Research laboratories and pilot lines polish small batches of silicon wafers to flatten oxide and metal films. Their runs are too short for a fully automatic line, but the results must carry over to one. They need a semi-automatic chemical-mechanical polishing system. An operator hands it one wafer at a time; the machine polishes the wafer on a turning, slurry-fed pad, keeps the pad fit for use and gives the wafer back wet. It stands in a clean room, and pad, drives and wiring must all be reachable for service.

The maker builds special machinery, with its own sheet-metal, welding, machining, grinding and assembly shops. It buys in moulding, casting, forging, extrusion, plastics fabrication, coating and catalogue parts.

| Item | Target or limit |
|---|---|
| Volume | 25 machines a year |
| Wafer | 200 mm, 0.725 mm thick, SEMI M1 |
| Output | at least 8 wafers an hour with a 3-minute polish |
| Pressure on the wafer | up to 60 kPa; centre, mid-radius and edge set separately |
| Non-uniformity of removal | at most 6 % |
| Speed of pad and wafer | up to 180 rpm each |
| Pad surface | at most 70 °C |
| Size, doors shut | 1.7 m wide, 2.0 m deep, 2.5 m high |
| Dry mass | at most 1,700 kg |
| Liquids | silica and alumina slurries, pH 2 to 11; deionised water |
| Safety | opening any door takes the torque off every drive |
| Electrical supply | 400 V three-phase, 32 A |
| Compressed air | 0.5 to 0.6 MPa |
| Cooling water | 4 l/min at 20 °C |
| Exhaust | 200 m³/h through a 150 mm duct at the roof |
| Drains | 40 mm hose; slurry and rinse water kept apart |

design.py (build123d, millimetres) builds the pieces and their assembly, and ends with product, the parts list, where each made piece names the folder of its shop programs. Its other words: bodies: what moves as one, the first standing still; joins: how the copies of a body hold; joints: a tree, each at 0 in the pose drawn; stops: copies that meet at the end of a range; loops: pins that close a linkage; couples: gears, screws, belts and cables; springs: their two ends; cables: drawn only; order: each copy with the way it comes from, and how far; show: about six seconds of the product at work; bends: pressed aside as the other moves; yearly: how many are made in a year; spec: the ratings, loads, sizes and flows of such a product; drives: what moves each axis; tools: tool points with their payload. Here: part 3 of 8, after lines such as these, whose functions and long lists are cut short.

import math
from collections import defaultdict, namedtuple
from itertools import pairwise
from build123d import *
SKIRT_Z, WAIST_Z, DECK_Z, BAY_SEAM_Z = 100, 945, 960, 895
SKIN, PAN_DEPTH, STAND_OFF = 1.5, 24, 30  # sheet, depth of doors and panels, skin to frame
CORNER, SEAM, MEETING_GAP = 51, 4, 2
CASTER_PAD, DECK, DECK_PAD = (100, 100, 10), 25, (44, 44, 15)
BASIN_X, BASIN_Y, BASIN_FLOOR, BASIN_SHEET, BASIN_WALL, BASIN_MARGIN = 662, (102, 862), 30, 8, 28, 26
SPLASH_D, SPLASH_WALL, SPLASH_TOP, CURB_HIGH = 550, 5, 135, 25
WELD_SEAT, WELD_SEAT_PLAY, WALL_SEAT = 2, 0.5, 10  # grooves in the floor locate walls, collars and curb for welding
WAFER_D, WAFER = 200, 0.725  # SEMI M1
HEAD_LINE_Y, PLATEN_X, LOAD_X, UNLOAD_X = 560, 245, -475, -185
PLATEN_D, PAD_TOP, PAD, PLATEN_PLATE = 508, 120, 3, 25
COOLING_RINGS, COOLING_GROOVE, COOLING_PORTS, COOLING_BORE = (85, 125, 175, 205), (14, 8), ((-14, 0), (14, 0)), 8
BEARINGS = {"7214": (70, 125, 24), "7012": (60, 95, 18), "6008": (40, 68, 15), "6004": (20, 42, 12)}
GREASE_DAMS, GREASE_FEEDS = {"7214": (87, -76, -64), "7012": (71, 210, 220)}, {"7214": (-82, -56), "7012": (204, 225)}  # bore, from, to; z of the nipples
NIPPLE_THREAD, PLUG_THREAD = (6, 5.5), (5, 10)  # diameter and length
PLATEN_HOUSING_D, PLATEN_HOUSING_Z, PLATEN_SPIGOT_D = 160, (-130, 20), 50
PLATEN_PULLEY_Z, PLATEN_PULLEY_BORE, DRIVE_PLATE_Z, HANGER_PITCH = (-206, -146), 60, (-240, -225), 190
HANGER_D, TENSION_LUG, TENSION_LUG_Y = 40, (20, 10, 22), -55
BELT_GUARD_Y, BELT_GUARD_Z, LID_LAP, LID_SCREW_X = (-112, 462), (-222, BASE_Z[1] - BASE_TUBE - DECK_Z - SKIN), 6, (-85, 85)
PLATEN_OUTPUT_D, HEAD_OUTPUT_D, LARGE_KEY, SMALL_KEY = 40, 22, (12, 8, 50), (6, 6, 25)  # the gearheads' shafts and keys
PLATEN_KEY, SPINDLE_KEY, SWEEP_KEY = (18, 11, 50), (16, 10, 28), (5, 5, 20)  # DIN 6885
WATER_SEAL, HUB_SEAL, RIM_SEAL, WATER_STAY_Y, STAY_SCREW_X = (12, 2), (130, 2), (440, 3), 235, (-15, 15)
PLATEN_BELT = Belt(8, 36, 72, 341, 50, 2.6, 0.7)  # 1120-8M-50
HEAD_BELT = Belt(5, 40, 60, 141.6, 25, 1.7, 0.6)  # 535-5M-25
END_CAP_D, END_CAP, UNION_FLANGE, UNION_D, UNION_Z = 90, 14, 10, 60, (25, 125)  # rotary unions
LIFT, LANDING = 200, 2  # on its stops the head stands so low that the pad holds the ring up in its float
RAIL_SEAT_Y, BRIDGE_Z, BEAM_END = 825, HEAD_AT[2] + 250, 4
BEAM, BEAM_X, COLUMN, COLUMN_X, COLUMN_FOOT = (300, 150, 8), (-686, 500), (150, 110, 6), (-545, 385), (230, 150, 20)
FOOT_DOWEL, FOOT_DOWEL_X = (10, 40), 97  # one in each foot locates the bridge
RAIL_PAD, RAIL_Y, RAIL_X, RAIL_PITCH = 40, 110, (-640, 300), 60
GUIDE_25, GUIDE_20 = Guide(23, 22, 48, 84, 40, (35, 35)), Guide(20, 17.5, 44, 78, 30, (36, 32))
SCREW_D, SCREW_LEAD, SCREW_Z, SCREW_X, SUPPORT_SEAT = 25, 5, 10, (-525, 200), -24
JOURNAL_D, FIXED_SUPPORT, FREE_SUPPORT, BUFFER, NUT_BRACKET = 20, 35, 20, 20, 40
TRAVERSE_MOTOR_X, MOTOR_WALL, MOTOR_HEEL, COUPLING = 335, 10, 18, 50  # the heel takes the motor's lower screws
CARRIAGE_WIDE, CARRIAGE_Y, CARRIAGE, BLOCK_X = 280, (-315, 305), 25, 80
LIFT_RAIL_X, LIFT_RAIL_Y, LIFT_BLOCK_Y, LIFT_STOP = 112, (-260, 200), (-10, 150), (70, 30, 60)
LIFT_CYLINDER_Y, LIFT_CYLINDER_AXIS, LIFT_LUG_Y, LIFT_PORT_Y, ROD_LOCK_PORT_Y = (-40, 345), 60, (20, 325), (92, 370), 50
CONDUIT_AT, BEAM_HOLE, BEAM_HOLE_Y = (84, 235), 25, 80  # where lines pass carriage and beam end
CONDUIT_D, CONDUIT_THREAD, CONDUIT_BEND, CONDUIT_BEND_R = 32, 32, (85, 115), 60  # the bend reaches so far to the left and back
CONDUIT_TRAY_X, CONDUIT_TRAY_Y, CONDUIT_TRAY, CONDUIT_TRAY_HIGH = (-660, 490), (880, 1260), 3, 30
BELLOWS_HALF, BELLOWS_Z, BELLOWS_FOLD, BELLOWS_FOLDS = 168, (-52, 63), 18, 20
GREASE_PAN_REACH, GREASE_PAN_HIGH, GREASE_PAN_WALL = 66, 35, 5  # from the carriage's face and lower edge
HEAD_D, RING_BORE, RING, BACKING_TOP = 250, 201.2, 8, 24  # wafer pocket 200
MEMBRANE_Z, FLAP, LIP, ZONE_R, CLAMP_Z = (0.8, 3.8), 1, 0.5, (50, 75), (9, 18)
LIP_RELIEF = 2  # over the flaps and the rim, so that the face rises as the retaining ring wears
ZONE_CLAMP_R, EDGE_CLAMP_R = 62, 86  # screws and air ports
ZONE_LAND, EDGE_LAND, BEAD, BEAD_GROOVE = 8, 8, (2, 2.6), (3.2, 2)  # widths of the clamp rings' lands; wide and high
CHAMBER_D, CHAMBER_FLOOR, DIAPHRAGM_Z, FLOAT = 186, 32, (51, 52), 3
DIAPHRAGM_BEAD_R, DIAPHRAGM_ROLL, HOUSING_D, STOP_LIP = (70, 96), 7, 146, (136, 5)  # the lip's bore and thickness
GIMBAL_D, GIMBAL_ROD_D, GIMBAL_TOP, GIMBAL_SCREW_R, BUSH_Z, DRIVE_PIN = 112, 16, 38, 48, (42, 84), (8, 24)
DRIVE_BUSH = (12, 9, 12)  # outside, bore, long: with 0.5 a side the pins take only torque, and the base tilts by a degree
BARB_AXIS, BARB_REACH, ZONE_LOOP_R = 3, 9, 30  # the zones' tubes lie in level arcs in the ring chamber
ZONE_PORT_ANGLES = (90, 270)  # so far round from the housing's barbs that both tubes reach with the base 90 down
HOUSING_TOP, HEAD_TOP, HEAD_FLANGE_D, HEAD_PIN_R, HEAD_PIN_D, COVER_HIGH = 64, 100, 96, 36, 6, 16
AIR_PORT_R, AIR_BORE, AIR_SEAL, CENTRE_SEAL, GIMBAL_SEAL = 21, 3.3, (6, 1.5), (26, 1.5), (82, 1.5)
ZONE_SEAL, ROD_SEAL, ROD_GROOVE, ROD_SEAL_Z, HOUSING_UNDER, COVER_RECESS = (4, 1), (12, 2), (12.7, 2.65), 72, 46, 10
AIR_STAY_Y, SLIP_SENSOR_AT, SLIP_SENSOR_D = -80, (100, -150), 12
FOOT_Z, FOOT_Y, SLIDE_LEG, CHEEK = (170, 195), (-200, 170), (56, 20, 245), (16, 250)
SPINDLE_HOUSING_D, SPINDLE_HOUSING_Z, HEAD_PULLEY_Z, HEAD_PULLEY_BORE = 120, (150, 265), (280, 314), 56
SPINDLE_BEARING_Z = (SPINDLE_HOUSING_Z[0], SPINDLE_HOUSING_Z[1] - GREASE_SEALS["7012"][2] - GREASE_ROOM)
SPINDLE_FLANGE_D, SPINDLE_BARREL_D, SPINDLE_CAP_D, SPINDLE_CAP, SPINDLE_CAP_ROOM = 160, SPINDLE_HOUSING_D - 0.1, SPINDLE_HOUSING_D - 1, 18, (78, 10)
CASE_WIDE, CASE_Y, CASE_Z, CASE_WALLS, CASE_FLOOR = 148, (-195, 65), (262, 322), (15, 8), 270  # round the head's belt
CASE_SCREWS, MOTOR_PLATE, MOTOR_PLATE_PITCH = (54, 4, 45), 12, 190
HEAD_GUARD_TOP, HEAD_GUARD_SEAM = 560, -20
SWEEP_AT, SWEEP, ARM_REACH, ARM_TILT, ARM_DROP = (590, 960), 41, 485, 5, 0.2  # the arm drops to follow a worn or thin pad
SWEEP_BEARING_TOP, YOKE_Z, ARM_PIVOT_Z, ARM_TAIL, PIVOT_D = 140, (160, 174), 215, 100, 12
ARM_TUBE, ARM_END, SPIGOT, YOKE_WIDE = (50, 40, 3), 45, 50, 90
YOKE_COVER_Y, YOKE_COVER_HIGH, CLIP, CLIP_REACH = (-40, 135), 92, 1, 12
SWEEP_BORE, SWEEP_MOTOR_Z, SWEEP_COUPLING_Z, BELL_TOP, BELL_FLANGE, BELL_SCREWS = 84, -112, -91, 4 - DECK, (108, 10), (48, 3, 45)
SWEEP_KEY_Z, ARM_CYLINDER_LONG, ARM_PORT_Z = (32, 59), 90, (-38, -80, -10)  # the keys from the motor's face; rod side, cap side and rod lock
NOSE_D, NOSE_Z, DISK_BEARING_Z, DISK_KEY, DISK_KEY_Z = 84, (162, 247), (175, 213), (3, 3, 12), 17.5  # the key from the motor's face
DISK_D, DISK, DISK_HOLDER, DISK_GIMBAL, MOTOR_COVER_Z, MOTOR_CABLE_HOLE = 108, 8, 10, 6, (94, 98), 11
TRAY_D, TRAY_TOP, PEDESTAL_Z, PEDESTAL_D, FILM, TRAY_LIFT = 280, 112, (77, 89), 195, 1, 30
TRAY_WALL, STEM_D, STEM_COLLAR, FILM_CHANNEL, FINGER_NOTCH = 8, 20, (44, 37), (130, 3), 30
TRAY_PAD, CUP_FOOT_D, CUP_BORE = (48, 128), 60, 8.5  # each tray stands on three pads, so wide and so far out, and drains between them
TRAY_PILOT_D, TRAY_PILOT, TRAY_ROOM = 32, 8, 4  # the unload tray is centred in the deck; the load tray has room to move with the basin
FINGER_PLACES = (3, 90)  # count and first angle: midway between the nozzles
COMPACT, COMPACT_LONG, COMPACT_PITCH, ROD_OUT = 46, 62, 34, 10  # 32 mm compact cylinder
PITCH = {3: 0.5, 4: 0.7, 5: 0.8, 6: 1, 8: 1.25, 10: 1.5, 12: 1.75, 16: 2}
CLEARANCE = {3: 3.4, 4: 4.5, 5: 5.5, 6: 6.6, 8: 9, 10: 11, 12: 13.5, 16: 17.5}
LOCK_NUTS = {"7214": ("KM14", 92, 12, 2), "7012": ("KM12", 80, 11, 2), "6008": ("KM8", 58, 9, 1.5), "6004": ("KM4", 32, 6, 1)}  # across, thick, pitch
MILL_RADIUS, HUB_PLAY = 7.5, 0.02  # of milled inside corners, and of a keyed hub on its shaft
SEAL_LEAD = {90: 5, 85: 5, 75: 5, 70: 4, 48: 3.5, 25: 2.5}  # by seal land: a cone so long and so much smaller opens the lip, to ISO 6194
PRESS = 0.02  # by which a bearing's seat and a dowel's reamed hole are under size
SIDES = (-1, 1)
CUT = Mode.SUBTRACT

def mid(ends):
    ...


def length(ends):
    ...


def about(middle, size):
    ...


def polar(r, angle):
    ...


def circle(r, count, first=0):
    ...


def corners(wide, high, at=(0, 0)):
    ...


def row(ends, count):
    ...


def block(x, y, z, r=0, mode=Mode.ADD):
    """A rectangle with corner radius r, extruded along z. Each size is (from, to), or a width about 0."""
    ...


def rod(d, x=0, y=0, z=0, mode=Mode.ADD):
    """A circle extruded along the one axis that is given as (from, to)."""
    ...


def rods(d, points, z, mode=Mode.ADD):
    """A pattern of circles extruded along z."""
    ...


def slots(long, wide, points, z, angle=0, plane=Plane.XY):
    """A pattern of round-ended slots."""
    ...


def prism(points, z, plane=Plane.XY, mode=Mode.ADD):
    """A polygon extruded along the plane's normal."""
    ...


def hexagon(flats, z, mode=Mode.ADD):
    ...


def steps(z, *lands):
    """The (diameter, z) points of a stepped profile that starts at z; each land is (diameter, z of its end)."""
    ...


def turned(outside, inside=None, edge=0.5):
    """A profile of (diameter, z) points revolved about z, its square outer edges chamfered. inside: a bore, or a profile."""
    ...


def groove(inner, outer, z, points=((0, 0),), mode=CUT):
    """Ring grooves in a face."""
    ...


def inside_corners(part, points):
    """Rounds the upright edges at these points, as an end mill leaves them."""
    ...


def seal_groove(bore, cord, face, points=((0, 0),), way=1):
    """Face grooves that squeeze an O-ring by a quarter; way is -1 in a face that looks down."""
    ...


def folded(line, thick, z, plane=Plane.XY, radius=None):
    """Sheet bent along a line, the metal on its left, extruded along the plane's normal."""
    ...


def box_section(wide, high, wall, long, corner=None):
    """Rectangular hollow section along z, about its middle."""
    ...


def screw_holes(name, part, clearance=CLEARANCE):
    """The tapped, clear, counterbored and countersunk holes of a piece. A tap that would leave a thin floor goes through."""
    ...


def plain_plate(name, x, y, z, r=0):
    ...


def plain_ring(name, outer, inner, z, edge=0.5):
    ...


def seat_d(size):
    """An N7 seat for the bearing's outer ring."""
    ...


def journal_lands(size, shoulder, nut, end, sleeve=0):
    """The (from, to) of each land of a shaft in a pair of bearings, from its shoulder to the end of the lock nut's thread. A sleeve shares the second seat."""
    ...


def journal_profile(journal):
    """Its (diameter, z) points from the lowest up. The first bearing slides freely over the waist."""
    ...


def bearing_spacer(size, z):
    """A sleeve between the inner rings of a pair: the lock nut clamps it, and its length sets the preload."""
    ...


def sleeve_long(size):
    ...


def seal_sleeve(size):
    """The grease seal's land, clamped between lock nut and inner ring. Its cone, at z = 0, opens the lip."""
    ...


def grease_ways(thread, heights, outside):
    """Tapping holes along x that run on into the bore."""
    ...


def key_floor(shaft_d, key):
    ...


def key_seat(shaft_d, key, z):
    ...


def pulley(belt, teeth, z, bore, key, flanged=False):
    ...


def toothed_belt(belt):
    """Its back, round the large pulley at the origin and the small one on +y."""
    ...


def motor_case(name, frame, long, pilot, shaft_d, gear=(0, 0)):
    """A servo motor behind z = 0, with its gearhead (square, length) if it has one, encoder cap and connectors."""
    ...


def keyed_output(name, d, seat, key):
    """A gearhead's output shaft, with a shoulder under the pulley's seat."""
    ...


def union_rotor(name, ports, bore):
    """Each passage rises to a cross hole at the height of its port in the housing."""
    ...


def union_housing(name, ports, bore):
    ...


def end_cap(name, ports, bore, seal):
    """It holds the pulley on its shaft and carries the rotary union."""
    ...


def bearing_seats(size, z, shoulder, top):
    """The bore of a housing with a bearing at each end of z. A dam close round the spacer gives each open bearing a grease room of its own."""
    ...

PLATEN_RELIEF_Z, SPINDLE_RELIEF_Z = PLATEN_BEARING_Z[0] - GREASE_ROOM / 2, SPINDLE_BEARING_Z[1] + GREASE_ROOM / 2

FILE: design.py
def make_guard_lid():
    """Screwed under the deck's bearer, it shuts the belt guard from above, so high that the belt comes off over the motor's pulley."""
    with BuildPart() as lid:
        block(HANGER_PITCH + HANGER_D + 2 * LID_LAP, (BELT_GUARD_Y[0] - LID_LAP, BELT_GUARD_Y[1] + LID_LAP), (0, SKIN), r=LID_LAP)
        rod(PLATEN_HOUSING_D, z=(0, SKIN), mode=CUT)
        rods(HANGER_D + 2, corners(HANGER_PITCH, HANGER_PITCH, (0, PLATEN_BELT.centres)), (0, SKIN), CUT)
        screw_holes("Guard lid", lid.part)
    return lid.part


def make_platen_end_cap():
    return end_cap("Platen end cap", COOLING_PORTS, COOLING_BORE, WATER_SEAL)


def make_water_union_rotor():
    return union_rotor("Water union rotor", COOLING_PORTS, COOLING_BORE)


def make_water_union():
    return union_housing("Water union", COOLING_PORTS, COOLING_BORE)


def make_water_union_stay():
    """From the union's end, at the origin, to the underside of the drive plate."""
    rise = DRIVE_PLATE_Z[0] - (PLATEN_PULLEY_Z[0] - END_CAP - UNION_Z[1])
    with BuildPart() as stay:
        folded([(WATER_STAY_Y + 18, rise), (WATER_STAY_Y - 40, rise), (WATER_STAY_Y - 40, 0), (-15, 0)], 3, about(0, 50), Plane.YZ)
        slots(22, CLEARANCE[5], [(x, WATER_STAY_Y) for x in STAY_SCREW_X], (rise - 3, rise), 90)  # it is set after the belt is tight
        screw_holes("Water union stay", stay.part)
    return stay.part


# ================================================================ Bridge, traverse and lift
COLUMN_Z = (DECK_Z + COLUMN_FOOT[2], BRIDGE_Z - BEAM[0] / 2)
MOTOR_PAD_X = (SCREW_X[1] - 5, TRAVERSE_MOTOR_X)


def make_column_foot():
    with BuildPart() as foot:
        block(*COLUMN_FOOT[:2], (0, COLUMN_FOOT[2]), r=10)
        rod(FOOT_DOWEL[0] - PRESS, FOOT_DOWEL_X, 0, (0, COLUMN_FOOT[2]), CUT)
        screw_holes("Column foot", foot.part)
    return foot.part


def make_column():
    with BuildPart() as column:
        box_section(*COLUMN, length(COLUMN_Z))
        rod(8, 0, (0, COLUMN[1]), 0, CUT)  # vent for welding
    return column.part


def make_beam():
    with BuildPart() as beam:
        box_section(BEAM[1], BEAM[0], BEAM[2], length(BEAM_X))
        screw_holes("Beam", beam.part)
    return beam.part


def make_beam_end():
    with BuildPart() as plate:
        block((-BELLOWS_Z[1], RAIL_PAD + BEAM[1] + 10), 2 * BELLOWS_HALF, about(0, BEAM_END), r=4)
        rod(50, RAIL_PAD + BEAM[1] / 2, BEAM_HOLE_Y, about(0, BEAM_END), CUT)  # vent, and eye for a sling
        rod(BEAM_HOLE, -SCREW_Z, BEAM_HOLE_Y, about(0, BEAM_END), CUT)
    return plate.part


def make_rail_pad():
    return plain_plate("Rail pad", length(RAIL_X) + 20, RAIL_PAD, (-RAIL_PAD, 0))


def make_motor_pad():
    return plain_plate("Motor pad", length(MOTOR_PAD_X), 140, (-RAIL_PAD, SUPPORT_SEAT))


def make_support_pad():
    return plain_plate("Support pad", FREE_SUPPORT + 10, 140, (-RAIL_PAD, SUPPORT_SEAT))


def rail_section(guide, play=0):
    half, top = guide.rail_wide / 2 + play, guide.rail_high + play
    side = [(half, 0), (half, 0.3 * guide.rail_high), (half - 3, 0.45 * guide.rail_high), (half - 3, 0.55 * guide.rail_high), (half, 0.7 * guide.rail_high), (half, top)]
    return side + [(-y, z) for y, z in reversed(side)]


def guide_rail(name, guide, long):
    with BuildPart() as rail:
        prism(rail_section(guide), about(0, long), Plane.YZ)
        screw_holes(name, rail.part)
    return rail.part


def guide_block(name, guide):
    """With end seals and a grease nipple."""
    with BuildPart() as runner:
        block(guide.long - 24, guide.wide, (5, guide.high))
        block(guide.long, guide.wide - 2, (5, guide.high - 1))
        rod(6, (0, guide.long / 2 + 8), 0, guide.high - 6)
        prism(rail_section(guide, 0.03), about(0, guide.long), Plane.YZ, CUT)
        screw_holes(name, runner.part)
    return runner.part


def make_traverse_rail():
    return guide_rail("Traverse rail", GUIDE_25, length(RAIL_X))


def make_traverse_block():
    return guide_block("Traverse block", GUIDE_25)


def make_lift_rail():
    return guide_rail("Lift rail", GUIDE_20, length(LIFT_RAIL_Y))


def make_lift_block():
    return guide_block("Lift block", GUIDE_20)


def make_ball_screw():
    start, end = SCREW_X
    with BuildPart() as screw:
        turned(steps(start - FREE_SUPPORT, (JOURNAL_D, start), (SCREW_D, end), (JOURNAL_D, end + FIXED_SUPPORT + 15), (15, TRAVERSE_MOTOR_X - 37)))
    return screw.part


def make_ball_nut():
    with BuildPart() as nut:
        rod(62, x=(0, 10))
        block(30, 70, 48, mode=Mode.INTERSECT)
        rod(39.96, x=(-NUT_BRACKET, 0))
        rod(6, 5, (-40, 0), 0)  # grease nipple
        rod(SCREW_D + 0.1, x=(-NUT_BRACKET, 10), mode=CUT)
        screw_holes("Ball nut", nut.part)
    return nut.part


def make_nut_bracket():
    with BuildPart() as bracket:
        block(NUT_BRACKET, 80, (-27, GUIDE_25.high - SCREW_Z))
        rod(40, x=about(0, NUT_BRACKET), mode=CUT)
        screw_holes("Nut bracket", bracket.part)
    return bracket.part


def screw_support(name, long):
    with BuildPart() as support:
        block(long, 88, (SUPPORT_SEAT - SCREW_Z, 16))
        block(long, 52, (0, 26))
        rod(30.1, x=about(0, long), mode=CUT)
        screw_holes(name, support.part)
    return support.part


def make_fixed_support():
    return screw_support("Fixed support", FIXED_SUPPORT)


def make_free_support():
    return screw_support("Free support", FREE_SUPPORT)


def make_fixed_support_ring():
    return plain_ring("Fixed support ring", 30, JOURNAL_D, about(0, FIXED_SUPPORT), edge=0)


def make_free_support_ring():
    return plain_ring("Free support ring", 30, JOURNAL_D, about(0, FREE_SUPPORT), edge=0)


def make_buffer():
    return plain_ring("Buffer", 48, 32, about(0, BUFFER), edge=1)


def make_traverse_motor_bracket():
    """The motor's face is x = 0, its axis the x axis."""
    seat = SUPPORT_SEAT - SCREW_Z
    with BuildPart() as bracket:
        prism([(0, seat), (0, 31), (-MOTOR_WALL, 31), (-MOTOR_WALL, seat + 16), (-MOTOR_HEEL, seat + 16), (-MOTOR_HEEL, seat + 12), (-55, seat + 12), (-55, seat)],
              about(0, 88), Plane.XZ)
        rod(50, x=(-MOTOR_HEEL - 2, 0), mode=CUT)
        screw_holes("Traverse motor bracket", bracket.part)
    return bracket.part


def make_traverse_motor():
    return motor_case("Traverse motor", 60, 110, 50, 14)


def make_traverse_motor_shaft():
    return plain_ring("Traverse motor shaft", 14, 0, (-20, 30))


def make_limit_switch():
    return plain_plate("Limit switch", 30, 18, (0, 20), r=2)


def make_conduit_clamp():
    with BuildPart() as clamp:
        block(20, CONDUIT_D + 36, (0, 3), r=4)
        block(20, CONDUIT_D + 8, (0, CONDUIT_D + 4))
        rod(CONDUIT_D, about(0, 20), 0, CONDUIT_D / 2, CUT)
        block(20, CONDUIT_D - 2, (0, CONDUIT_D / 2), mode=CUT)
        screw_holes("Conduit clamp", clamp.part)
    return clamp.part


def make_conduit_tray():
    """The conduit's loop rolls in it as the carriage travels."""
    front, rear = CONDUIT_TRAY_Y
    with BuildPart() as tray:
        folded([(front, CONDUIT_TRAY_HIGH), (front, 0), (rear, 0), (rear, CONDUIT_TRAY_HIGH)], CONDUIT_TRAY, CONDUIT_TRAY_X, Plane.YZ)
        slots(12, 5, [(x, 20) for x in row(about(mid(CONDUIT_TRAY_X), 1000), 6)], (-rear, CONDUIT_TRAY - rear), plane=Plane.XZ)  # for cable ties
        screw_holes("Conduit tray", tray.part)
    return tray.part


def make_conduit_bend():
    """It tows the conduit. Its thread points down, and its lock nut stands on z = 0."""
    reach, high = CONDUIT_BEND
    with BuildPart() as bend:
        with BuildLine(Plane.XZ) as path:
            FilletPolyline((0, -CARRIAGE), (0, high), (-reach, high), radius=CONDUIT_BEND_R)
        with BuildSketch(Plane.XY.offset(-CARRIAGE)) as section:
            Circle(CONDUIT_THREAD / 2)
            Circle(CONDUIT_THREAD / 2 - 1.5, mode=CUT)
        sweep(section.sketch, path.line)
        hexagon(CONDUIT_THREAD + 6, (0, 4))
        rod(CONDUIT_THREAD - 3, z=(0, 4), mode=CUT)
        rod(CONDUIT_D + 8, (-reach, 24 - reach), 0, high)
        rod(CONDUIT_D, (-reach, 20 - reach), 0, high, CUT)
        rod(CONDUIT_THREAD - 3, (-reach, 24 - reach), 0, high, CUT)
    return bend.part


def way_bellows(long):
    """A folded cover over the front of the beam, from x = 0."""
    back, front = BELLOWS_Z
    inside = [(BELLOWS_HALF - BELLOWS_FOLD, back), (BELLOWS_HALF - BELLOWS_FOLD, front - BELLOWS_FOLD)]
    with BuildPart() as bellows:
        for k, x in enumerate(row((0, long), 2 * BELLOWS_FOLDS + 1)):
            dip = (BELLOWS_FOLD - 3) * (k % 2)
            half = [(BELLOWS_HALF - dip, front - dip), (BELLOWS_HALF - dip, back), *inside]
            with BuildSketch(Plane.YZ.offset(x)):
                Polygon(*half, *[(-y, z) for y, z in reversed(half)], align=None)
        loft(ruled=True)
    return bellows.part


def make_left_bellows():
    return way_bellows(LOAD_X - CARRIAGE_WIDE / 2 - BEAM_X[0])


def make_right_bellows():
    return way_bellows(BEAM_X[1] - LOAD_X - CARRIAGE_WIDE / 2)


def make_carriage():
    with BuildPart() as carriage:
        block(CARRIAGE_WIDE, CARRIAGE_Y, (0, CARRIAGE), r=6)
        rod(CONDUIT_THREAD, *CONDUIT_AT, (0, CARRIAGE), CUT)
        screw_holes("Carriage", carriage.part)
    return carriage.part


def make_way_cover():
    """One above and one below the guides shut the gap between carriage and beam, from bellows to bellows."""
    y = BEAM[0] / 2 + 1
    with BuildPart() as cover:
        folded([(y + 28, 0), (y, 0), (y, BELLOWS_Z[0] - GUIDE_25.high)], SKIN, about(0, CARRIAGE_WIDE), Plane.YZ)
        screw_holes("Way cover", cover.part)
    return cover.part

def make_grease_pan():
    """It hangs under the lift's rails and stops, and keeps their grease and wear off the pad."""
    wall = GREASE_PAN_WALL
    with BuildPart() as tray:
        block(CARRIAGE_WIDE, (-GREASE_PAN_REACH, CARRIAGE), (-GREASE_PAN_HIGH, 0), r=6)
        block(CARRIAGE_WIDE - 2 * wall, (wall - GREASE_PAN_REACH, 2), (wall - GREASE_PAN_HIGH, 0), r=MILL_RADIUS, mode=CUT)
        screw_holes("Grease pan", tray.part)
    return tray.part


def make_lift_stop():
    return plain_plate("Lift stop", *LIFT_STOP[:2], (0, LIFT_STOP[2]), r=2)


def make_lift_cylinder():
    """It lies on z = 0 with four side lugs; the rod lock is at y = 0, where the rod comes out."""
    long, axis = length(LIFT_CYLINDER_Y), LIFT_CYLINDER_AXIS
    with BuildPart() as case:
        for y, port_y in zip(((0, 110), (long - 30, long)), LIFT_PORT_Y):
            block(114, y, (0, axis + 57))
            rod(16, (0, 60), port_y, axis)
        rod(108, 0, (0, long), axis)
        rod(12, (0, 60), ROD_LOCK_PORT_Y, axis + 35)
        for x, z in corners(89, 89, (0, axis)):
            rod(10, x, (0, long), z)
        for y in LIFT_LUG_Y:
            block(160, about(y, 28), (0, 15), r=3)
        rod(32.1, 0, (0, LIFT + 101), axis, CUT)
        screw_holes("Lift cylinder", case.part)
    return case.part


def make_lift_rod():
    return plain_ring("Lift rod", 32, 0, (0, LIFT + 115), edge=1)


def make_slide_foot():
    with BuildPart() as foot:
        block(CARRIAGE_WIDE, FOOT_Y, (0, length(FOOT_Z)), r=3)
        rod(SPINDLE_HOUSING_D, z=(0, length(FOOT_Z)), mode=CUT)
        rod(SLIP_SENSOR_D, *SLIP_SENSOR_AT, (0, length(FOOT_Z)), CUT)
        screw_holes("Slide foot", foot.part)
    return foot.part


def make_slip_sensor():
    """It looks at the pad in front of the head, and stops the run when a wafer has slipped out under the ring."""
    lens = -length(FOOT_Z) - 12
    with BuildPart() as sensor:
        turned(steps(lens, (SLIP_SENSOR_D - 2, -length(FOOT_Z)), (SLIP_SENSOR_D, 22), (8, 32)))
        hexagon(17, (0, 4))
        rod(7, z=(lens, lens + 2), mode=CUT)
    return sensor.part


def make_slide_leg():
    return plain_plate("Slide leg", *SLIDE_LEG[:2], (0, SLIDE_LEG[2]))


def make_slide_cheek():
    thick, reach = CHEEK
    with BuildPart() as cheek:
        prism([(0, 0), (0, SLIDE_LEG[2]), (-35, SLIDE_LEG[2]), (-reach, 35), (-reach, 0)], about(0, thick), Plane.YZ)
        rod(80, about(0, thick), -85, 85, CUT)
        screw_holes("Slide cheek", cheek.part)
    return cheek.part


def make_guard_side():
    with BuildPart() as side:
        block(SKIN, (HEAD_GUARD_SEAM + MEETING_GAP, FOOT_Y[1]), (0, HEAD_GUARD_TOP - FOOT_Z[0]))
        screw_holes("Guard side", side.part)
    return side.part


def make_head_guard():
    """The front of the guard comes off by itself, for the motor."""
    x, y = CARRIAGE_WIDE / 2 + SKIN, FOOT_Y[0] - SKIN
    with BuildPart() as guard:
        folded([(-x, HEAD_GUARD_SEAM), (-x, y), (x, y), (x, HEAD_GUARD_SEAM)], SKIN, (0, HEAD_GUARD_TOP - FOOT_Z[0]))
        screw_holes("Head guard", guard.part)
    return guard.part


# ================================================================ Spindle
AIR_PORTS = [(0, 0), *circle(AIR_PORT_R, 3, 30)]  # centre zone; middle zone, edge zone, ring chamber
FLANGE_RIM, FLANGE_ROOT = 7, 10.5  # thickness of the two flanges in the head clamp, whose backs slope 15 degrees
NECK_D = 70
HEAD_PINS = [polar(HEAD_PIN_R, angle) for angle in (0, 160)]  # the head fits only the way in which its air ports meet
DRIVE_PINS = circle(GIMBAL_SCREW_R, 2, 90)


def make_spindle_housing():
    low, top = SPINDLE_HOUSING_Z
    with BuildPart() as housing:
        turned(steps(low, (SPINDLE_HOUSING_D - 0.05, FOOT_Z[1]), (SPINDLE_FLANGE_D, FOOT_Z[1] + 15), (SPINDLE_BARREL_D, top)),
               steps(low, *bearing_seats("7012", SPINDLE_BEARING_Z, 9, top)), edge=1)
        screw_holes("Spindle housing", housing.part)
        grease_ways(NIPPLE_THREAD, GREASE_FEEDS["7012"], SPINDLE_FLANGE_D)
        grease_ways(PLUG_THREAD, [SPINDLE_RELIEF_Z], SPINDLE_BARREL_D)
    return housing.part


def make_spindle_spacer():
    return bearing_spacer("7012", SPINDLE_BEARING_Z)


def make_spindle_seal_sleeve():
    return seal_sleeve("7012")


def make_spindle_seal_cap():
    bore, deep = SPINDLE_CAP_ROOM
    with BuildPart() as cap:
        turned(steps(-SPINDLE_CAP, (SPINDLE_CAP_D, 0)), steps(-SPINDLE_CAP, (85, -deep), (bore, 0)))
        screw_holes("Spindle seal cap", cap.part)
        grease_ways(PLUG_THREAD, [-deep / 2], SPINDLE_CAP_D)
    return cap.part


SPINDLE_JOURNAL = journal_lands("7012", *SPINDLE_HOUSING_Z, HEAD_PULLEY_Z[0], sleeve_long("7012"))


def make_spindle():
    shoulder, top = HEAD_PULLEY_Z
    flange = steps(HEAD_TOP, (HEAD_FLANGE_D, HEAD_TOP + FLANGE_RIM)) + steps(HEAD_TOP + FLANGE_ROOT, (NECK_D, SPINDLE_HOUSING_Z[0] - SEAL_LEAD[NECK_D]))
    flange.append((NECK_D - SEAL_LEAD[NECK_D], SPINDLE_HOUSING_Z[0]))
    with BuildPart() as spindle:
        turned(flange + journal_profile(SPINDLE_JOURNAL) + steps(shoulder, (HEAD_PULLEY_BORE - HUB_PLAY, top)))
        rods(AIR_BORE, AIR_PORTS, (HEAD_TOP, top), CUT)
        rods(HEAD_PIN_D + 0.1, HEAD_PINS, (HEAD_TOP, HEAD_TOP + 7), CUT)
        key_seat(HEAD_PULLEY_BORE, SPINDLE_KEY, mid(HEAD_PULLEY_Z))
        screw_holes("Spindle", spindle.part)
    return spindle.part


def make_spindle_pulley():
    return pulley(HEAD_BELT, HEAD_BELT.large, about(0, length(HEAD_PULLEY_Z)), HEAD_PULLEY_BORE, SPINDLE_KEY, flanged=True)


def make_head_motor_pulley():
    return pulley(HEAD_BELT, HEAD_BELT.small, about(0, length(HEAD_PULLEY_Z)), HEAD_OUTPUT_D, SMALL_KEY)


def make_head_belt():
    return toothed_belt(HEAD_BELT)


HEAD_MOTOR_Z = CASE_Z[1] + MOTOR_PLATE
HEAD_PINION_SEAT = tuple(HEAD_MOTOR_Z - z for z in reversed(HEAD_PULLEY_Z))
MOTOR_PLATE_SCREWS = corners(CASE_WIDE - CASE_WALLS[0], MOTOR_PLATE_PITCH, (0, mid(CASE_Y)))


def make_head_motor():
    return motor_case("Head motor", 80, 115, 80, HEAD_OUTPUT_D + 5, gear=(90, 105))


def make_head_motor_shaft():
    return keyed_output("Head motor shaft", HEAD_OUTPUT_D, HEAD_PINION_SEAT, SMALL_KEY)


def make_belt_case():
    """Centred on the spindle housing, whose upper seal it backs, it takes the belt's pull and keeps its dust off the pad."""
    side, end = CASE_WALLS
    with BuildPart() as case:
        block(CASE_WIDE, CASE_Y, CASE_Z, r=20)
        block(CASE_WIDE - 2 * side, (CASE_Y[0] + end, CASE_Y[1] - end), (CASE_FLOOR, CASE_Z[1]), r=20, mode=CUT)
        rod(SPINDLE_HOUSING_D, z=(CASE_Z[0], SPINDLE_HOUSING_Z[1]), mode=CUT)
        rod(LOCK_NUTS["7012"][1] + 6, z=CASE_Z, mode=CUT)
        rod(12, (0, CASE_WIDE / 2), -HEAD_BELT.centres / 2, mid(HEAD_PULLEY_Z), CUT)  # to see the belt and gauge its tension
        screw_holes("Belt case", case.part)
    return case.part


def make_head_motor_plate():
    """The lid of the belt case."""
    through = (-MOTOR_PLATE, 0)
    with BuildPart() as plate:
        block(CASE_WIDE, CASE_Y, through, r=20)
        rod(80, 0, -HEAD_BELT.centres, through, CUT)
        slots(END_CAP_D + 12, END_CAP_D + 6, [(0, 0)], through, 90)
        slots(14, CLEARANCE[6], MOTOR_PLATE_SCREWS, through, 90)  # to tension the belt
        screw_holes("Head motor plate", plate.part)
    return plate.part


def make_spindle_end_cap():
    return end_cap("Spindle end cap", AIR_PORTS, AIR_BORE, AIR_SEAL)


def make_air_union_rotor():
    return union_rotor("Air union rotor", AIR_PORTS, AIR_BORE)


def make_air_union():
    return union_housing("Air union", AIR_PORTS, AIR_BORE)


def make_air_union_stay():
    """From the union's top, at the origin, down to the motor plate."""
    drop = HEAD_MOTOR_Z - (HEAD_PULLEY_Z[1] + END_CAP + UNION_Z[1])
    with BuildPart() as stay:
        folded([(AIR_STAY_Y - 12, drop), (AIR_STAY_Y + 24, drop), (AIR_STAY_Y + 24, 0), (15, 0)], 3, about(0, 50), Plane.YZ)
        slots(14, CLEARANCE[5], [(x, AIR_STAY_Y) for x in STAY_SCREW_X], (drop, drop + 3), 90)  # it is set after the belt is tight
        screw_holes("Air union stay", stay.part)
    return stay.part


# ================================================================ Carrier head
def make_head_clamp():
    """One of two like halves, whose vee draws the head's flange onto the spindle's."""
    vee = [(NECK_D + 4, 0.54 - FLANGE_ROOT), (HEAD_FLANGE_D + 2, 0.27 - FLANGE_RIM)]
    with BuildPart() as clamp:
        turned(steps(-14, (116, 14)), [(NECK_D + 4, -14), *vee, *[(d, -z) for d, z in reversed(vee)], (NECK_D + 4, 14)], edge=0)
        for side in SIDES:
            block((side * 52, side * 72), (0, 14), 28)
        fillet([clamp.edges().filter_by(Axis.Z).sort_by_distance((side * 56, 14, 0))[0] for side in SIDES], 3.5)
        block(150, (-60, 1), 30, mode=CUT)
        screw_holes("Head clamp", clamp.part)
    return clamp.part


def make_head_housing():
    """The drive pins meet the flat floors of their holes when vacuum draws the base up."""
    (land, nose), bead = DIAPHRAGM_Z, about(2 * DIAPHRAGM_BEAD_R[0], 2 * BEAD_GROOVE[0])
    flange = [(HEAD_FLANGE_D, HEAD_TOP - FLANGE_RIM), (HEAD_FLANGE_D, HEAD_TOP)]
    with BuildPart() as housing:
        turned(steps(HOUSING_UNDER, (111.8, land), (bead[0], nose), (HOUSING_D, HOUSING_TOP), (NECK_D, HEAD_TOP - FLANGE_ROOT)) + flange,
               steps(HOUSING_UNDER, (20, BUSH_Z[1]), (24, HEAD_TOP)))
        groove(*bead, (land, land + BEAD_GROOVE[1]))
        rods(AIR_BORE, AIR_PORTS[1:], (HOUSING_UNDER, HEAD_TOP), CUT)
        seal_groove(*AIR_SEAL, HEAD_TOP, AIR_PORTS[1:])
        seal_groove(*CENTRE_SEAL, HEAD_TOP)
        rods(HEAD_PIN_D - PRESS, HEAD_PINS, (HEAD_TOP - 6, HEAD_TOP), CUT)
        rods(DRIVE_BUSH[0], DRIVE_PINS, (HOUSING_UNDER, CHAMBER_FLOOR + DRIVE_PIN[1] + FLOAT), CUT)
        screw_holes("Head housing", housing.part)
    return housing.part


def make_gimbal_bush():
    """The ring chamber's pressure holds its flange on the housing. Pressing it in closes the bore by a tenth."""
    with BuildPart() as bush:
        turned(steps(BUSH_Z[0], (26, HOUSING_UNDER), (20.08, BUSH_Z[1])), GIMBAL_ROD_D + 0.1)
    return bush.part


def make_drive_bush():
    outer, bore, long = DRIVE_BUSH
    return plain_ring("Drive bush", outer + 0.08, bore, (0, long), edge=0.3)


def make_gimbal():
    """Rod, flexure and rim in one; the centre zone's air passes down the rod, and an O-ring parts it from the ring chamber."""
    with BuildPart() as gimbal:
        turned(steps(CHAMBER_FLOOR, (GIMBAL_D, GIMBAL_TOP), (GIMBAL_ROD_D - 0.05, BUSH_Z[1])), edge=0.3)
        rod(AIR_BORE, z=(CHAMBER_FLOOR, HEAD_TOP), mode=CUT)
        groove(28, 80, (CHAMBER_FLOOR + 1, GIMBAL_TOP))
        groove(ROD_GROOVE[0], 2 * GIMBAL_ROD_D, about(ROD_SEAL_Z, ROD_GROOVE[1]))
        rods(DRIVE_PIN[0] - PRESS, DRIVE_PINS, (CHAMBER_FLOOR, GIMBAL_TOP), CUT)
        screw_holes("Gimbal", gimbal.part)
    return gimbal.part


ZONE_PORTS = [polar(r, angle) for r, angle in zip((ZONE_CLAMP_R, EDGE_CLAMP_R), ZONE_PORT_ANGLES)]


def zone_loops():
    """Each zone's tube runs straight out from the housing's barb, then round an arc: the middle zone's to its barb, the edge zone's into a lane along the chamber's wall.
    Gives its heading, the arc's centre and turn, and the way that the base's barb points."""
    middle, edge = (math.degrees(math.atan2(y, x)) for x, y in AIR_PORTS[1:3])
    end = Vector(ZONE_PORTS[0]).rotate(Axis.Z, -middle)
    across = end.Y - ZONE_LOOP_R
    along = math.sqrt(ZONE_LOOP_R ** 2 + BARB_REACH ** 2 - across ** 2)
    turn = 90 + math.degrees(math.atan2(across, -along) - math.atan2(BARB_REACH, ZONE_LOOP_R))
    to_lane = math.degrees(math.asin(ZONE_LOOP_R / (EDGE_CLAMP_R - ZONE_LOOP_R)))
    return [(middle, Vector(end.X + along, ZONE_LOOP_R).rotate(Axis.Z, middle), turn, middle + turn + 180),
            (edge, Vector(polar(EDGE_CLAMP_R - ZONE_LOOP_R, edge + to_lane)), 90 + to_lane, ZONE_PORT_ANGLES[1] - 90)]


def lip_reliefs():
    """The inner and outer diameters of the grooves in the base, between and beside the seats of the membrane's beads."""
    zone, edge = (about(2 * r, 2 * land + 4 * BEAD_GROOVE[0]) for r, land in ((ZONE_CLAMP_R, ZONE_LAND), (EDGE_CLAMP_R, EDGE_LAND)))
    return [(70, zone[0]), (zone[1], edge[0]), (edge[1], RING_BORE + 6)]


def make_head_base():
    with BuildPart() as base:
        turned(steps(CLAMP_Z[1], (RING_BORE - 0.1, BACKING_TOP), (HEAD_D, DIAPHRAGM_Z[0])), steps(CLAMP_Z[1], (76, CHAMBER_FLOOR), (CHAMBER_D, DIAPHRAGM_Z[0])))
        for relief in lip_reliefs():
            groove(*relief, (CLAMP_Z[1], CLAMP_Z[1] + LIP_RELIEF))
        rods(AIR_BORE, ZONE_PORTS, (CLAMP_Z[1], CHAMBER_FLOOR), CUT)
        seal_groove(*GIMBAL_SEAL, CHAMBER_FLOOR)
        screw_holes("Head base", base.part)
    return base.part


def make_diaphragm():
    """A roll between two beads, which are squeezed by a quarter when the clamp rings land on metal."""
    (low, top), (inner, outer), r = DIAPHRAGM_Z, DIAPHRAGM_BEAD_R, DIAPHRAGM_ROLL
    with BuildPart() as diaphragm:
        with BuildSketch(Plane.XZ):
            with Locations((mid(DIAPHRAGM_BEAD_R), low)):
                Circle(r)
                Rectangle(4 * r, 2 * r, align=(Align.CENTER, Align.MAX), mode=CUT)
            Polygon((inner, low), (outer, low), (outer, top), (inner, top), align=None)
            with Locations((mid(DIAPHRAGM_BEAD_R), low)):
                Circle(r - length(DIAPHRAGM_Z), mode=CUT)
            with Locations((inner, low), (outer, low)):
                Rectangle(*BEAD, align=(Align.CENTER, Align.MIN))
        revolve(axis=Axis.Z)
    return diaphragm.part


def make_inner_clamp_ring():
    return plain_ring("Inner clamp ring", HOUSING_D, 112, (HOUSING_UNDER, DIAPHRAGM_Z[0]))


def make_outer_clamp_ring():
    """Its lip hangs the base on the housing, so that the ring chamber's thrust never passes through the gimbal's flexure."""
    (land, nose), bead, top = DIAPHRAGM_Z, about(2 * DIAPHRAGM_BEAD_R[1], 2 * BEAD_GROOVE[0]), HOUSING_TOP + STOP_LIP[1]
    with BuildPart() as ring:
        turned(steps(land, (218, top)), steps(land, (bead[1], nose), (CHAMBER_D, HOUSING_TOP), (STOP_LIP[0], top)))
        groove(*bead, (land, land + BEAD_GROOVE[1]))
        screw_holes("Outer clamp ring", ring.part)
    return ring.part


def bead_radii(r, land):
    """The middles of the grooves on both sides of a clamp ring's land."""
    return about(r, land + BEAD_GROOVE[0])


def make_membrane():
    """A face, two flaps and the rim. Their thin lips let the face rise into the base's reliefs, and end in beads that the clamp rings pinch to the base."""
    (inner, middle), rim, top = ZONE_R, WAFER_D / 2, CLAMP_Z[1]
    beads = bead_radii(ZONE_CLAMP_R, ZONE_LAND) + bead_radii(EDGE_CLAMP_R, EDGE_LAND)
    with BuildPart() as membrane:
        rod(WAFER_D, z=MEMBRANE_Z)
        for r, lip in ((inner, (inner - FLAP, beads[0])), (middle, beads[1:3]), (rim, (beads[3], rim))):
            groove(2 * (r - FLAP), 2 * r, (MEMBRANE_Z[1], top), mode=Mode.ADD)
            groove(2 * lip[0], 2 * lip[1], (top - LIP, top), mode=Mode.ADD)
        for r in beads:
            groove(2 * r - BEAD[0], 2 * r + BEAD[0], (top - BEAD[1], top), mode=Mode.ADD)
    return membrane.part


def membrane_clamp(name, radii, middle, land, port):
    """Its land meets the base when the beads in its two grooves are squeezed by a quarter."""
    (low, top), (inner, outer) = CLAMP_Z, about(middle, land)
    nose = top - 2 * LIP
    with BuildPart() as ring:
        turned(steps(low, (2 * radii[1], nose), (2 * outer, top)), steps(low, (2 * radii[0], nose), (2 * inner, top)), edge=0.2)
        for r in bead_radii(middle, land):
            groove(2 * r - BEAD_GROOVE[0], 2 * r + BEAD_GROOVE[0], (top - BEAD_GROOVE[1], nose))
        rod(AIR_BORE, *port, CLAMP_Z, CUT)
        rod(ZONE_SEAL[0] + 2 * ZONE_SEAL[1], *port, (top - 0.75 * ZONE_SEAL[1], top), CUT)
        screw_holes(name, ring.part)
    return ring.part


def make_zone_clamp_ring():
    return membrane_clamp("Zone clamp ring", (ZONE_R[0] + 1, ZONE_R[1] - FLAP - 1), ZONE_CLAMP_R, ZONE_LAND, ZONE_PORTS[0])


def make_edge_clamp_ring():
    return membrane_clamp("Edge clamp ring", (ZONE_R[1] + 0.5, WAFER_D / 2 - FLAP - 1), EDGE_CLAMP_R, EDGE_LAND, ZONE_PORTS[1])


def make_zone_barb():
    """A banjo whose barb lies along x; a key tightens its hollow screw from above."""
    with BuildPart() as barb:
        turned(steps(-4, (4, 0), (7, 5.5)), edge=0)
        rod(2.4, (0, BARB_REACH), 0, BARB_AXIS)
        hexagon(2.5, (4.2, 5.5), CUT)
        rod(1.8, z=(-4, BARB_AXIS + 0.8), mode=CUT)
        rod(1.4, (0, BARB_REACH), 0, BARB_AXIS, CUT)
    return barb.part


def make_ring_backing():
    return plain_ring("Ring backing", HEAD_D, RING_BORE, (RING, BACKING_TOP))


def make_retaining_ring():
    """Its bore is a wafer pocket 200; twelve grooves let slurry in."""
    with BuildPart() as ring:
        turned(steps(0, (HEAD_D, RING)), RING_BORE, edge=0)
        with PolarLocations((HEAD_D + RING_BORE) / 4, 12, 15):
            Box(40, 3, 6, mode=CUT)
    return ring.part


def make_head_cover():
    top, wall, outer = HOUSING_TOP + COVER_HIGH, 4, HEAD_D + 12
    with BuildPart() as cover:
        rod(outer, z=(36, top))
        fillet(cover.edges().sort_by(Axis.Z)[-1], 16)
        with BuildPart(mode=CUT) as hollow:
            rod(outer - 2 * wall, z=(36, HOUSING_TOP))
            fillet(hollow.edges().sort_by(Axis.Z)[-1], 8)
        groove(STOP_LIP[0] - 4, 224, (HOUSING_TOP, HOUSING_TOP + COVER_RECESS))
        rod(HEAD_FLANGE_D + 2, z=(HOUSING_TOP, top), mode=CUT)
        screw_holes("Head cover", cover.part)
    return cover.part


# ================================================================ Conditioner
def make_sweep_housing():
    top = SWEEP_BEARING_TOP + 8
    with BuildPart() as housing:
        turned(steps(-4, (SWEEP_BORE - 0.05, 0), (130, 15), (90, top)), steps(-4, *bearing_seats("6008", (0, SWEEP_BEARING_TOP), 8, top)))
        screw_holes("Sweep housing", housing.part)
    return housing.part


SWEEP_JOURNAL = journal_lands("6008", SWEEP_BEARING_TOP, 0, -12)


def make_sweep_shaft():
    tail = steps(SWEEP_MOTOR_Z + 46, (15, SWEEP_MOTOR_Z + 75), (32, SWEEP_JOURNAL.thread[1]))
    flange = [(48 - SEAL_LEAD[48], SWEEP_BEARING_TOP)] + steps(SWEEP_BEARING_TOP + SEAL_LEAD[48], (48, YOKE_Z[0] - 10), (76, YOKE_Z[0]))
    with BuildPart() as shaft:
        turned(tail + journal_profile(SWEEP_JOURNAL) + flange)
        key_seat(15, SWEEP_KEY, SWEEP_MOTOR_Z + SWEEP_KEY_Z[1])
        screw_holes("Sweep shaft", shaft.part)
    return shaft.part


def make_sweep_spacer():
    return bearing_spacer("6008", (0, SWEEP_BEARING_TOP))


def make_bell_housing():
    """It centres the gearhead in the deck's bore, in line with the sweep shaft. A key reaches the coupling's screws through two holes."""
    flange_d, flange = BELL_FLANGE
    with BuildPart() as bell:
        turned(steps(SWEEP_MOTOR_Z, (SWEEP_BORE, -DECK - flange), (flange_d, -DECK), (SWEEP_BORE - 0.05, BELL_TOP)), 50)
        for z in (7, COUPLING - 7):
            rod(10, 12, (-flange_d, 0), SWEEP_COUPLING_Z + z, CUT)
        screw_holes("Bell housing", bell.part)
    return bell.part


def make_sweep_motor():
    return motor_case("Sweep motor", 60, 85, 50, 14, gear=(62, 90))


def make_sweep_motor_shaft():
    with BuildPart() as shaft:
        turned(steps(-20, (14, 44)))
        key_seat(14, SWEEP_KEY, SWEEP_KEY_Z[0])
    return shaft.part


def make_sweep_coupling():
    """Each hub has a keyway, and a slit opposite by which it clamps."""
    with BuildPart() as coupling:
        turned(steps(0, (45, 20), (43, COUPLING - 20), (45, COUPLING)), steps(0, (14, COUPLING / 2), (15, COUPLING)))
        block((0, key_floor(15, SWEEP_KEY) + SWEEP_KEY[1] + 0.2), SWEEP_KEY[0], (0, COUPLING), mode=CUT)
        for z in ((0, 13), (COUPLING - 13, COUPLING)):
            block((-23, 0), 1.5, z, mode=CUT)
    return coupling.part


def make_yoke():
    top, pivot = length(YOKE_Z), ARM_PIVOT_Z - YOKE_Z[0]
    with BuildPart() as yoke:
        block(YOKE_WIDE, (-42, 42), (0, top), r=10)
        block(COMPACT + 8, (0, ARM_TAIL + 28), (0, top), r=6)
        inside_corners(yoke, [(x, 42, 0) for x in about(0, COMPACT + 8)])
        for side in SIDES:
            x = tuple(sorted((side * (ARM_TUBE[0] / 2 + 2.1), side * YOKE_WIDE / 2)))
            prism([(-22, top), (22, top), (22, pivot + 8), (12, pivot + 18), (-12, pivot + 18), (-22, pivot + 8)], x, Plane.YZ)
        rod(PIVOT_D, about(0, YOKE_WIDE), 0, pivot, CUT)
        rod(24, 0, ARM_TAIL, (0, top), CUT)
        screw_holes("Yoke", yoke.part)
    return yoke.part


def make_yoke_cover():
    """It keeps spray off the pivot, the load cell and the cylinder's rod."""
    x = YOKE_WIDE / 2 + SKIN
    with BuildPart() as cover:
        folded([(x, 0), (x, YOKE_COVER_HIGH), (-x, YOKE_COVER_HIGH), (-x, 0)], SKIN, (-YOKE_COVER_Y[1], -YOKE_COVER_Y[0]), Plane.XZ)
        screw_holes("Yoke cover", cover.part)
    return cover.part


def make_cable_clip():
    with BuildPart() as clip:
        block((-6, CLIP_REACH), 11, (0, CLIP))
        block(about(CLIP_REACH, 5 + 2 * CLIP), 11, (0, 5 + CLIP))
        fillet(clip.edges().group_by(Axis.Z)[-1].filter_by(Axis.Y), 3)
        slots(10, 5, [(CLIP_REACH, 0)], about(0, 11), 90, Plane.XZ)
        screw_holes("Cable clip", clip.part)
    return clip.part


def make_pivot_pin():
    with BuildPart() as pin:
        turned(steps(-YOKE_WIDE / 2, (PIVOT_D - 0.03, YOKE_WIDE / 2)))
        block(PIVOT_D, (PIVOT_D / 2 - 1, PIVOT_D), about(YOKE_WIDE / 2 - 9, 8), mode=CUT)  # flat for the set screw
    return pin.part


def make_pivot_bush():
    with BuildPart() as bush:
        turned(steps(-15, (16.05, 0), (22, 2)), PIVOT_D + 0.03, edge=0.3)
    return bush.part


def arm_spigot(y):
    """It fits the arm's tube and bears on its upper wall."""
    wide, high, wall = ARM_TUBE
    with BuildSketch(Plane.XZ.offset(-y[1])) as section:
        with Locations((0, 0.1)):
            Rectangle(wide - 2 * wall - 0.2, high - 2 * wall - 0.2)
        chamfer(section.vertices(), wall)
    extrude(section.sketch, amount=length(y))


def make_arm_root():
    """About the pivot; the forked tail takes the cylinder's pin in a slot."""
    wide, high, _ = ARM_TUBE
    with BuildPart() as root:
        block(wide, (-ARM_END, 22), high)
        arm_spigot((-ARM_END - SPIGOT, -ARM_END))
        block(28, (0, ARM_TAIL + 14), 20)
        inside_corners(root, [(x, 22, 0) for x in about(0, 28)])
        slots(40, 10.4, [(0, ARM_TAIL)], about(0, 20), 90)
        rod(16, x=about(0, wide), mode=CUT)
        slots(11, 8.05, [(ARM_TAIL, 0)], about(0, wide), plane=Plane.YZ)
        screw_holes("Arm root", root.part)
    return root.part


def make_arm_tube():
    with BuildPart() as tube:
        box_section(*ARM_TUBE, ARM_REACH - 2 * ARM_END)
        screw_holes("Arm tube", tube.part)
    return tube.part


def make_arm_nose():
    low, top = NOSE_Z
    _, outer, wide = BEARINGS["6004"]
    with BuildPart() as nose:
        rod(NOSE_D, z=NOSE_Z)
        prism([polar(NOSE_D / 2, 30), (ARM_TUBE[0] / 2, ARM_END), (-ARM_TUBE[0] / 2, ARM_END), polar(NOSE_D / 2, 150)], about(ARM_PIVOT_Z, ARM_TUBE[1]))
        with BuildPart(mode=Mode.PRIVATE) as spigot:
            arm_spigot((ARM_END, ARM_END + SPIGOT))
        with Locations((0, 0, ARM_PIVOT_Z)):
            add(spigot.part)
        rod(outer - 5, z=NOSE_Z, mode=CUT)
        rod(seat_d("6004"), z=(low, DISK_BEARING_Z[0] + wide), mode=CUT)
        rod(seat_d("6004"), z=(DISK_BEARING_Z[1] - wide, top), mode=CUT)
        screw_holes("Arm nose", nose.part)
    return nose.part


DISK_FLANGE_Z = PAD_TOP + DISK + DISK_HOLDER + DISK_GIMBAL
DISK_KEYWAY = key_floor(10, DISK_KEY) + DISK_KEY[1] + 0.1
DISK_JOURNAL = journal_lands("6004", *DISK_BEARING_Z, DISK_BEARING_Z[1] + 8)


def make_disk_spindle():
    top, flange = NOSE_Z[1] - 12, steps(DISK_FLANGE_Z, (42, DISK_FLANGE_Z + 8), (25, DISK_BEARING_Z[0] - SEAL_LEAD[25]))
    flange.append((25 - SEAL_LEAD[25], DISK_BEARING_Z[0]))
    with BuildPart() as spindle:
        turned(flange + journal_profile(DISK_JOURNAL) + steps(DISK_JOURNAL.thread[1], (18, top)))
        rod(10, z=(top - 22, top), mode=CUT)
        slots(DISK_KEYWAY + DISK_KEY[0], DISK_KEY[0], [(DISK_KEYWAY / 2, 0)], (top - DISK_KEY[2], top))
        screw_holes("Disk spindle", spindle.part)
    return spindle.part


def make_disk_spacer():
    return bearing_spacer("6004", DISK_BEARING_Z)


def make_disk_gimbal():
    """A thin web drives the disk and lets it lie flat on the pad."""
    with BuildPart() as gimbal:
        turned(steps(0, (DISK_D, DISK_GIMBAL)))
        groove(44, 88, (0, DISK_GIMBAL - 1.5))
        rod(44, z=(0, 1), mode=CUT)
        screw_holes("Disk gimbal", gimbal.part)
    return gimbal.part


def make_disk_holder():
    return plain_ring("Disk holder", DISK_D, 0, (0, DISK_HOLDER))


def make_diamond_disk():
    return plain_ring("Diamond disk", DISK_D, 0, (0, DISK))


def make_disk_motor():
    with BuildPart() as case:
        block(60, 60, (-42, 0))
        rod(79, z=(-42, 0), mode=Mode.INTERSECT)
        rod(58, z=(-90, -42))
        rod(41.96, z=(0, 3))
        rod(10.1, z=(-20, 3), mode=CUT)
        screw_holes("Disk motor", case.part)
    return case.part


def make_disk_motor_shaft():
    with BuildPart() as shaft:
        turned(steps(-20, (9.98, 32)))
        key_seat(10, DISK_KEY, DISK_KEY_Z)
    return shaft.part


def make_disk_motor_cover():
    with BuildPart() as cover:
        turned(steps(-10, (90, MOTOR_COVER_Z[1])), steps(-10, (NOSE_D + 0.1, 0), (81, MOTOR_COVER_Z[0]), (MOTOR_CABLE_HOLE, MOTOR_COVER_Z[1])), edge=0)
        fillet(cover.edges().group_by(Axis.Z)[-1].sort_by(SortBy.RADIUS)[-1], 4)
        screw_holes("Disk motor cover", cover.part)
    return cover.part


def make_load_cell():
    with BuildPart() as cell:
        turned(steps(0, (22, 14), (8, 22)))
        rod(8, z=(0, 11), mode=CUT)
    return cell.part


def make_rod_eye():
    with BuildPart() as eye:
        rod(16, x=about(0, 10))
        block(10, 14, (-17, 0))
        rod(8, x=about(0, 10), mode=CUT)
        rod(8, z=(-17, -8), mode=CUT)
    return eye.part


def make_grooved_pin():
    """The ridges of its middle third grip in the rod eye; the arm's fork rides on its plain ends."""
    with BuildPart() as pin:
        turned(steps(-14, (8, -4.5), (8.04, 4.5), (8, 14)), edge=0.8)  # the ridges are one land
    return pin.part


def make_rinse_cup():
    """Water wells up the stem and keeps the parked disk wet."""
    floor, top = PAD_TOP - 2 - BASIN_FLOOR, SPLASH_TOP - BASIN_FLOOR
    with BuildPart() as cup:
        turned([(CUP_FOOT_D, 0), (CUP_FOOT_D, floor - 25), (DISK_D + 24, floor - 6), (DISK_D + 24, top)], [(0, 0), (0, floor), *steps(floor, (DISK_D + 14, top))])
        rod(CUP_BORE, z=(0, floor), mode=CUT)
    return cup.part


# ================================================================ Trays and slurry arm
def finger_notches():
    return circle(PEDESTAL_D / 2, *FINGER_PLACES)


def make_stem_collar():
    """Its shank passes the basin's floor, and is the tray's pilot in the deck."""
    with BuildPart() as collar:
        turned(steps(-BASIN_FLOOR - TRAY_PILOT, (TRAY_PILOT_D - 0.05, 0), STEM_COLLAR), STEM_D + TRAY_ROOM)
    return collar.part

def make_tray_wall():
    return plain_ring("Tray wall", TRAY_D, TRAY_D - 2 * TRAY_WALL, (-WELD_SEAT, TRAY_TOP - BASIN_FLOOR), edge=0)


def make_pedestal_stem():
    """The tapping drills of its two ends meet, and pass the vacuum."""
    low, top = ends = ROD_OUT - DECK, PEDESTAL_Z[0]
    with BuildPart() as stem:
        turned(steps(low, (STEM_D, top)))
        screw_holes("Pedestal stem", stem.part)
        for d, end in zip((8, 6), ends):
            rod(d - PITCH[d], z=(end, mid(ends)), mode=CUT)
    return stem.part


def make_pedestal():
    """A wafer chuck 200; its skirt sheds water outside the stem's collar, and three notches let fingers or a wand under the wafer's edge."""
    low, top = PEDESTAL_Z
    with BuildPart() as pedestal:
        turned(steps(BASIN_FLOOR + 3, (60, low), (PEDESTAL_D, top)))
        rod(50, z=(0, low), mode=CUT)
        rods(FINGER_NOTCH, finger_notches(), PEDESTAL_Z, CUT)
        screw_holes("Pedestal", pedestal.part)
    return pedestal.part


def make_pedestal_film():
    """Six channels spread the vacuum under the wafer, or the water that rinses its face and floats it off."""
    with BuildPart() as film:
        turned(steps(0, (PEDESTAL_D, FILM)), 20, edge=0)
        rods(FINGER_NOTCH, finger_notches(), (0, FILM), CUT)
        for angle in (0, 60, 120):
            slots(*FILM_CHANNEL, [(0, 0)], (0, FILM), angle)
    return film.part
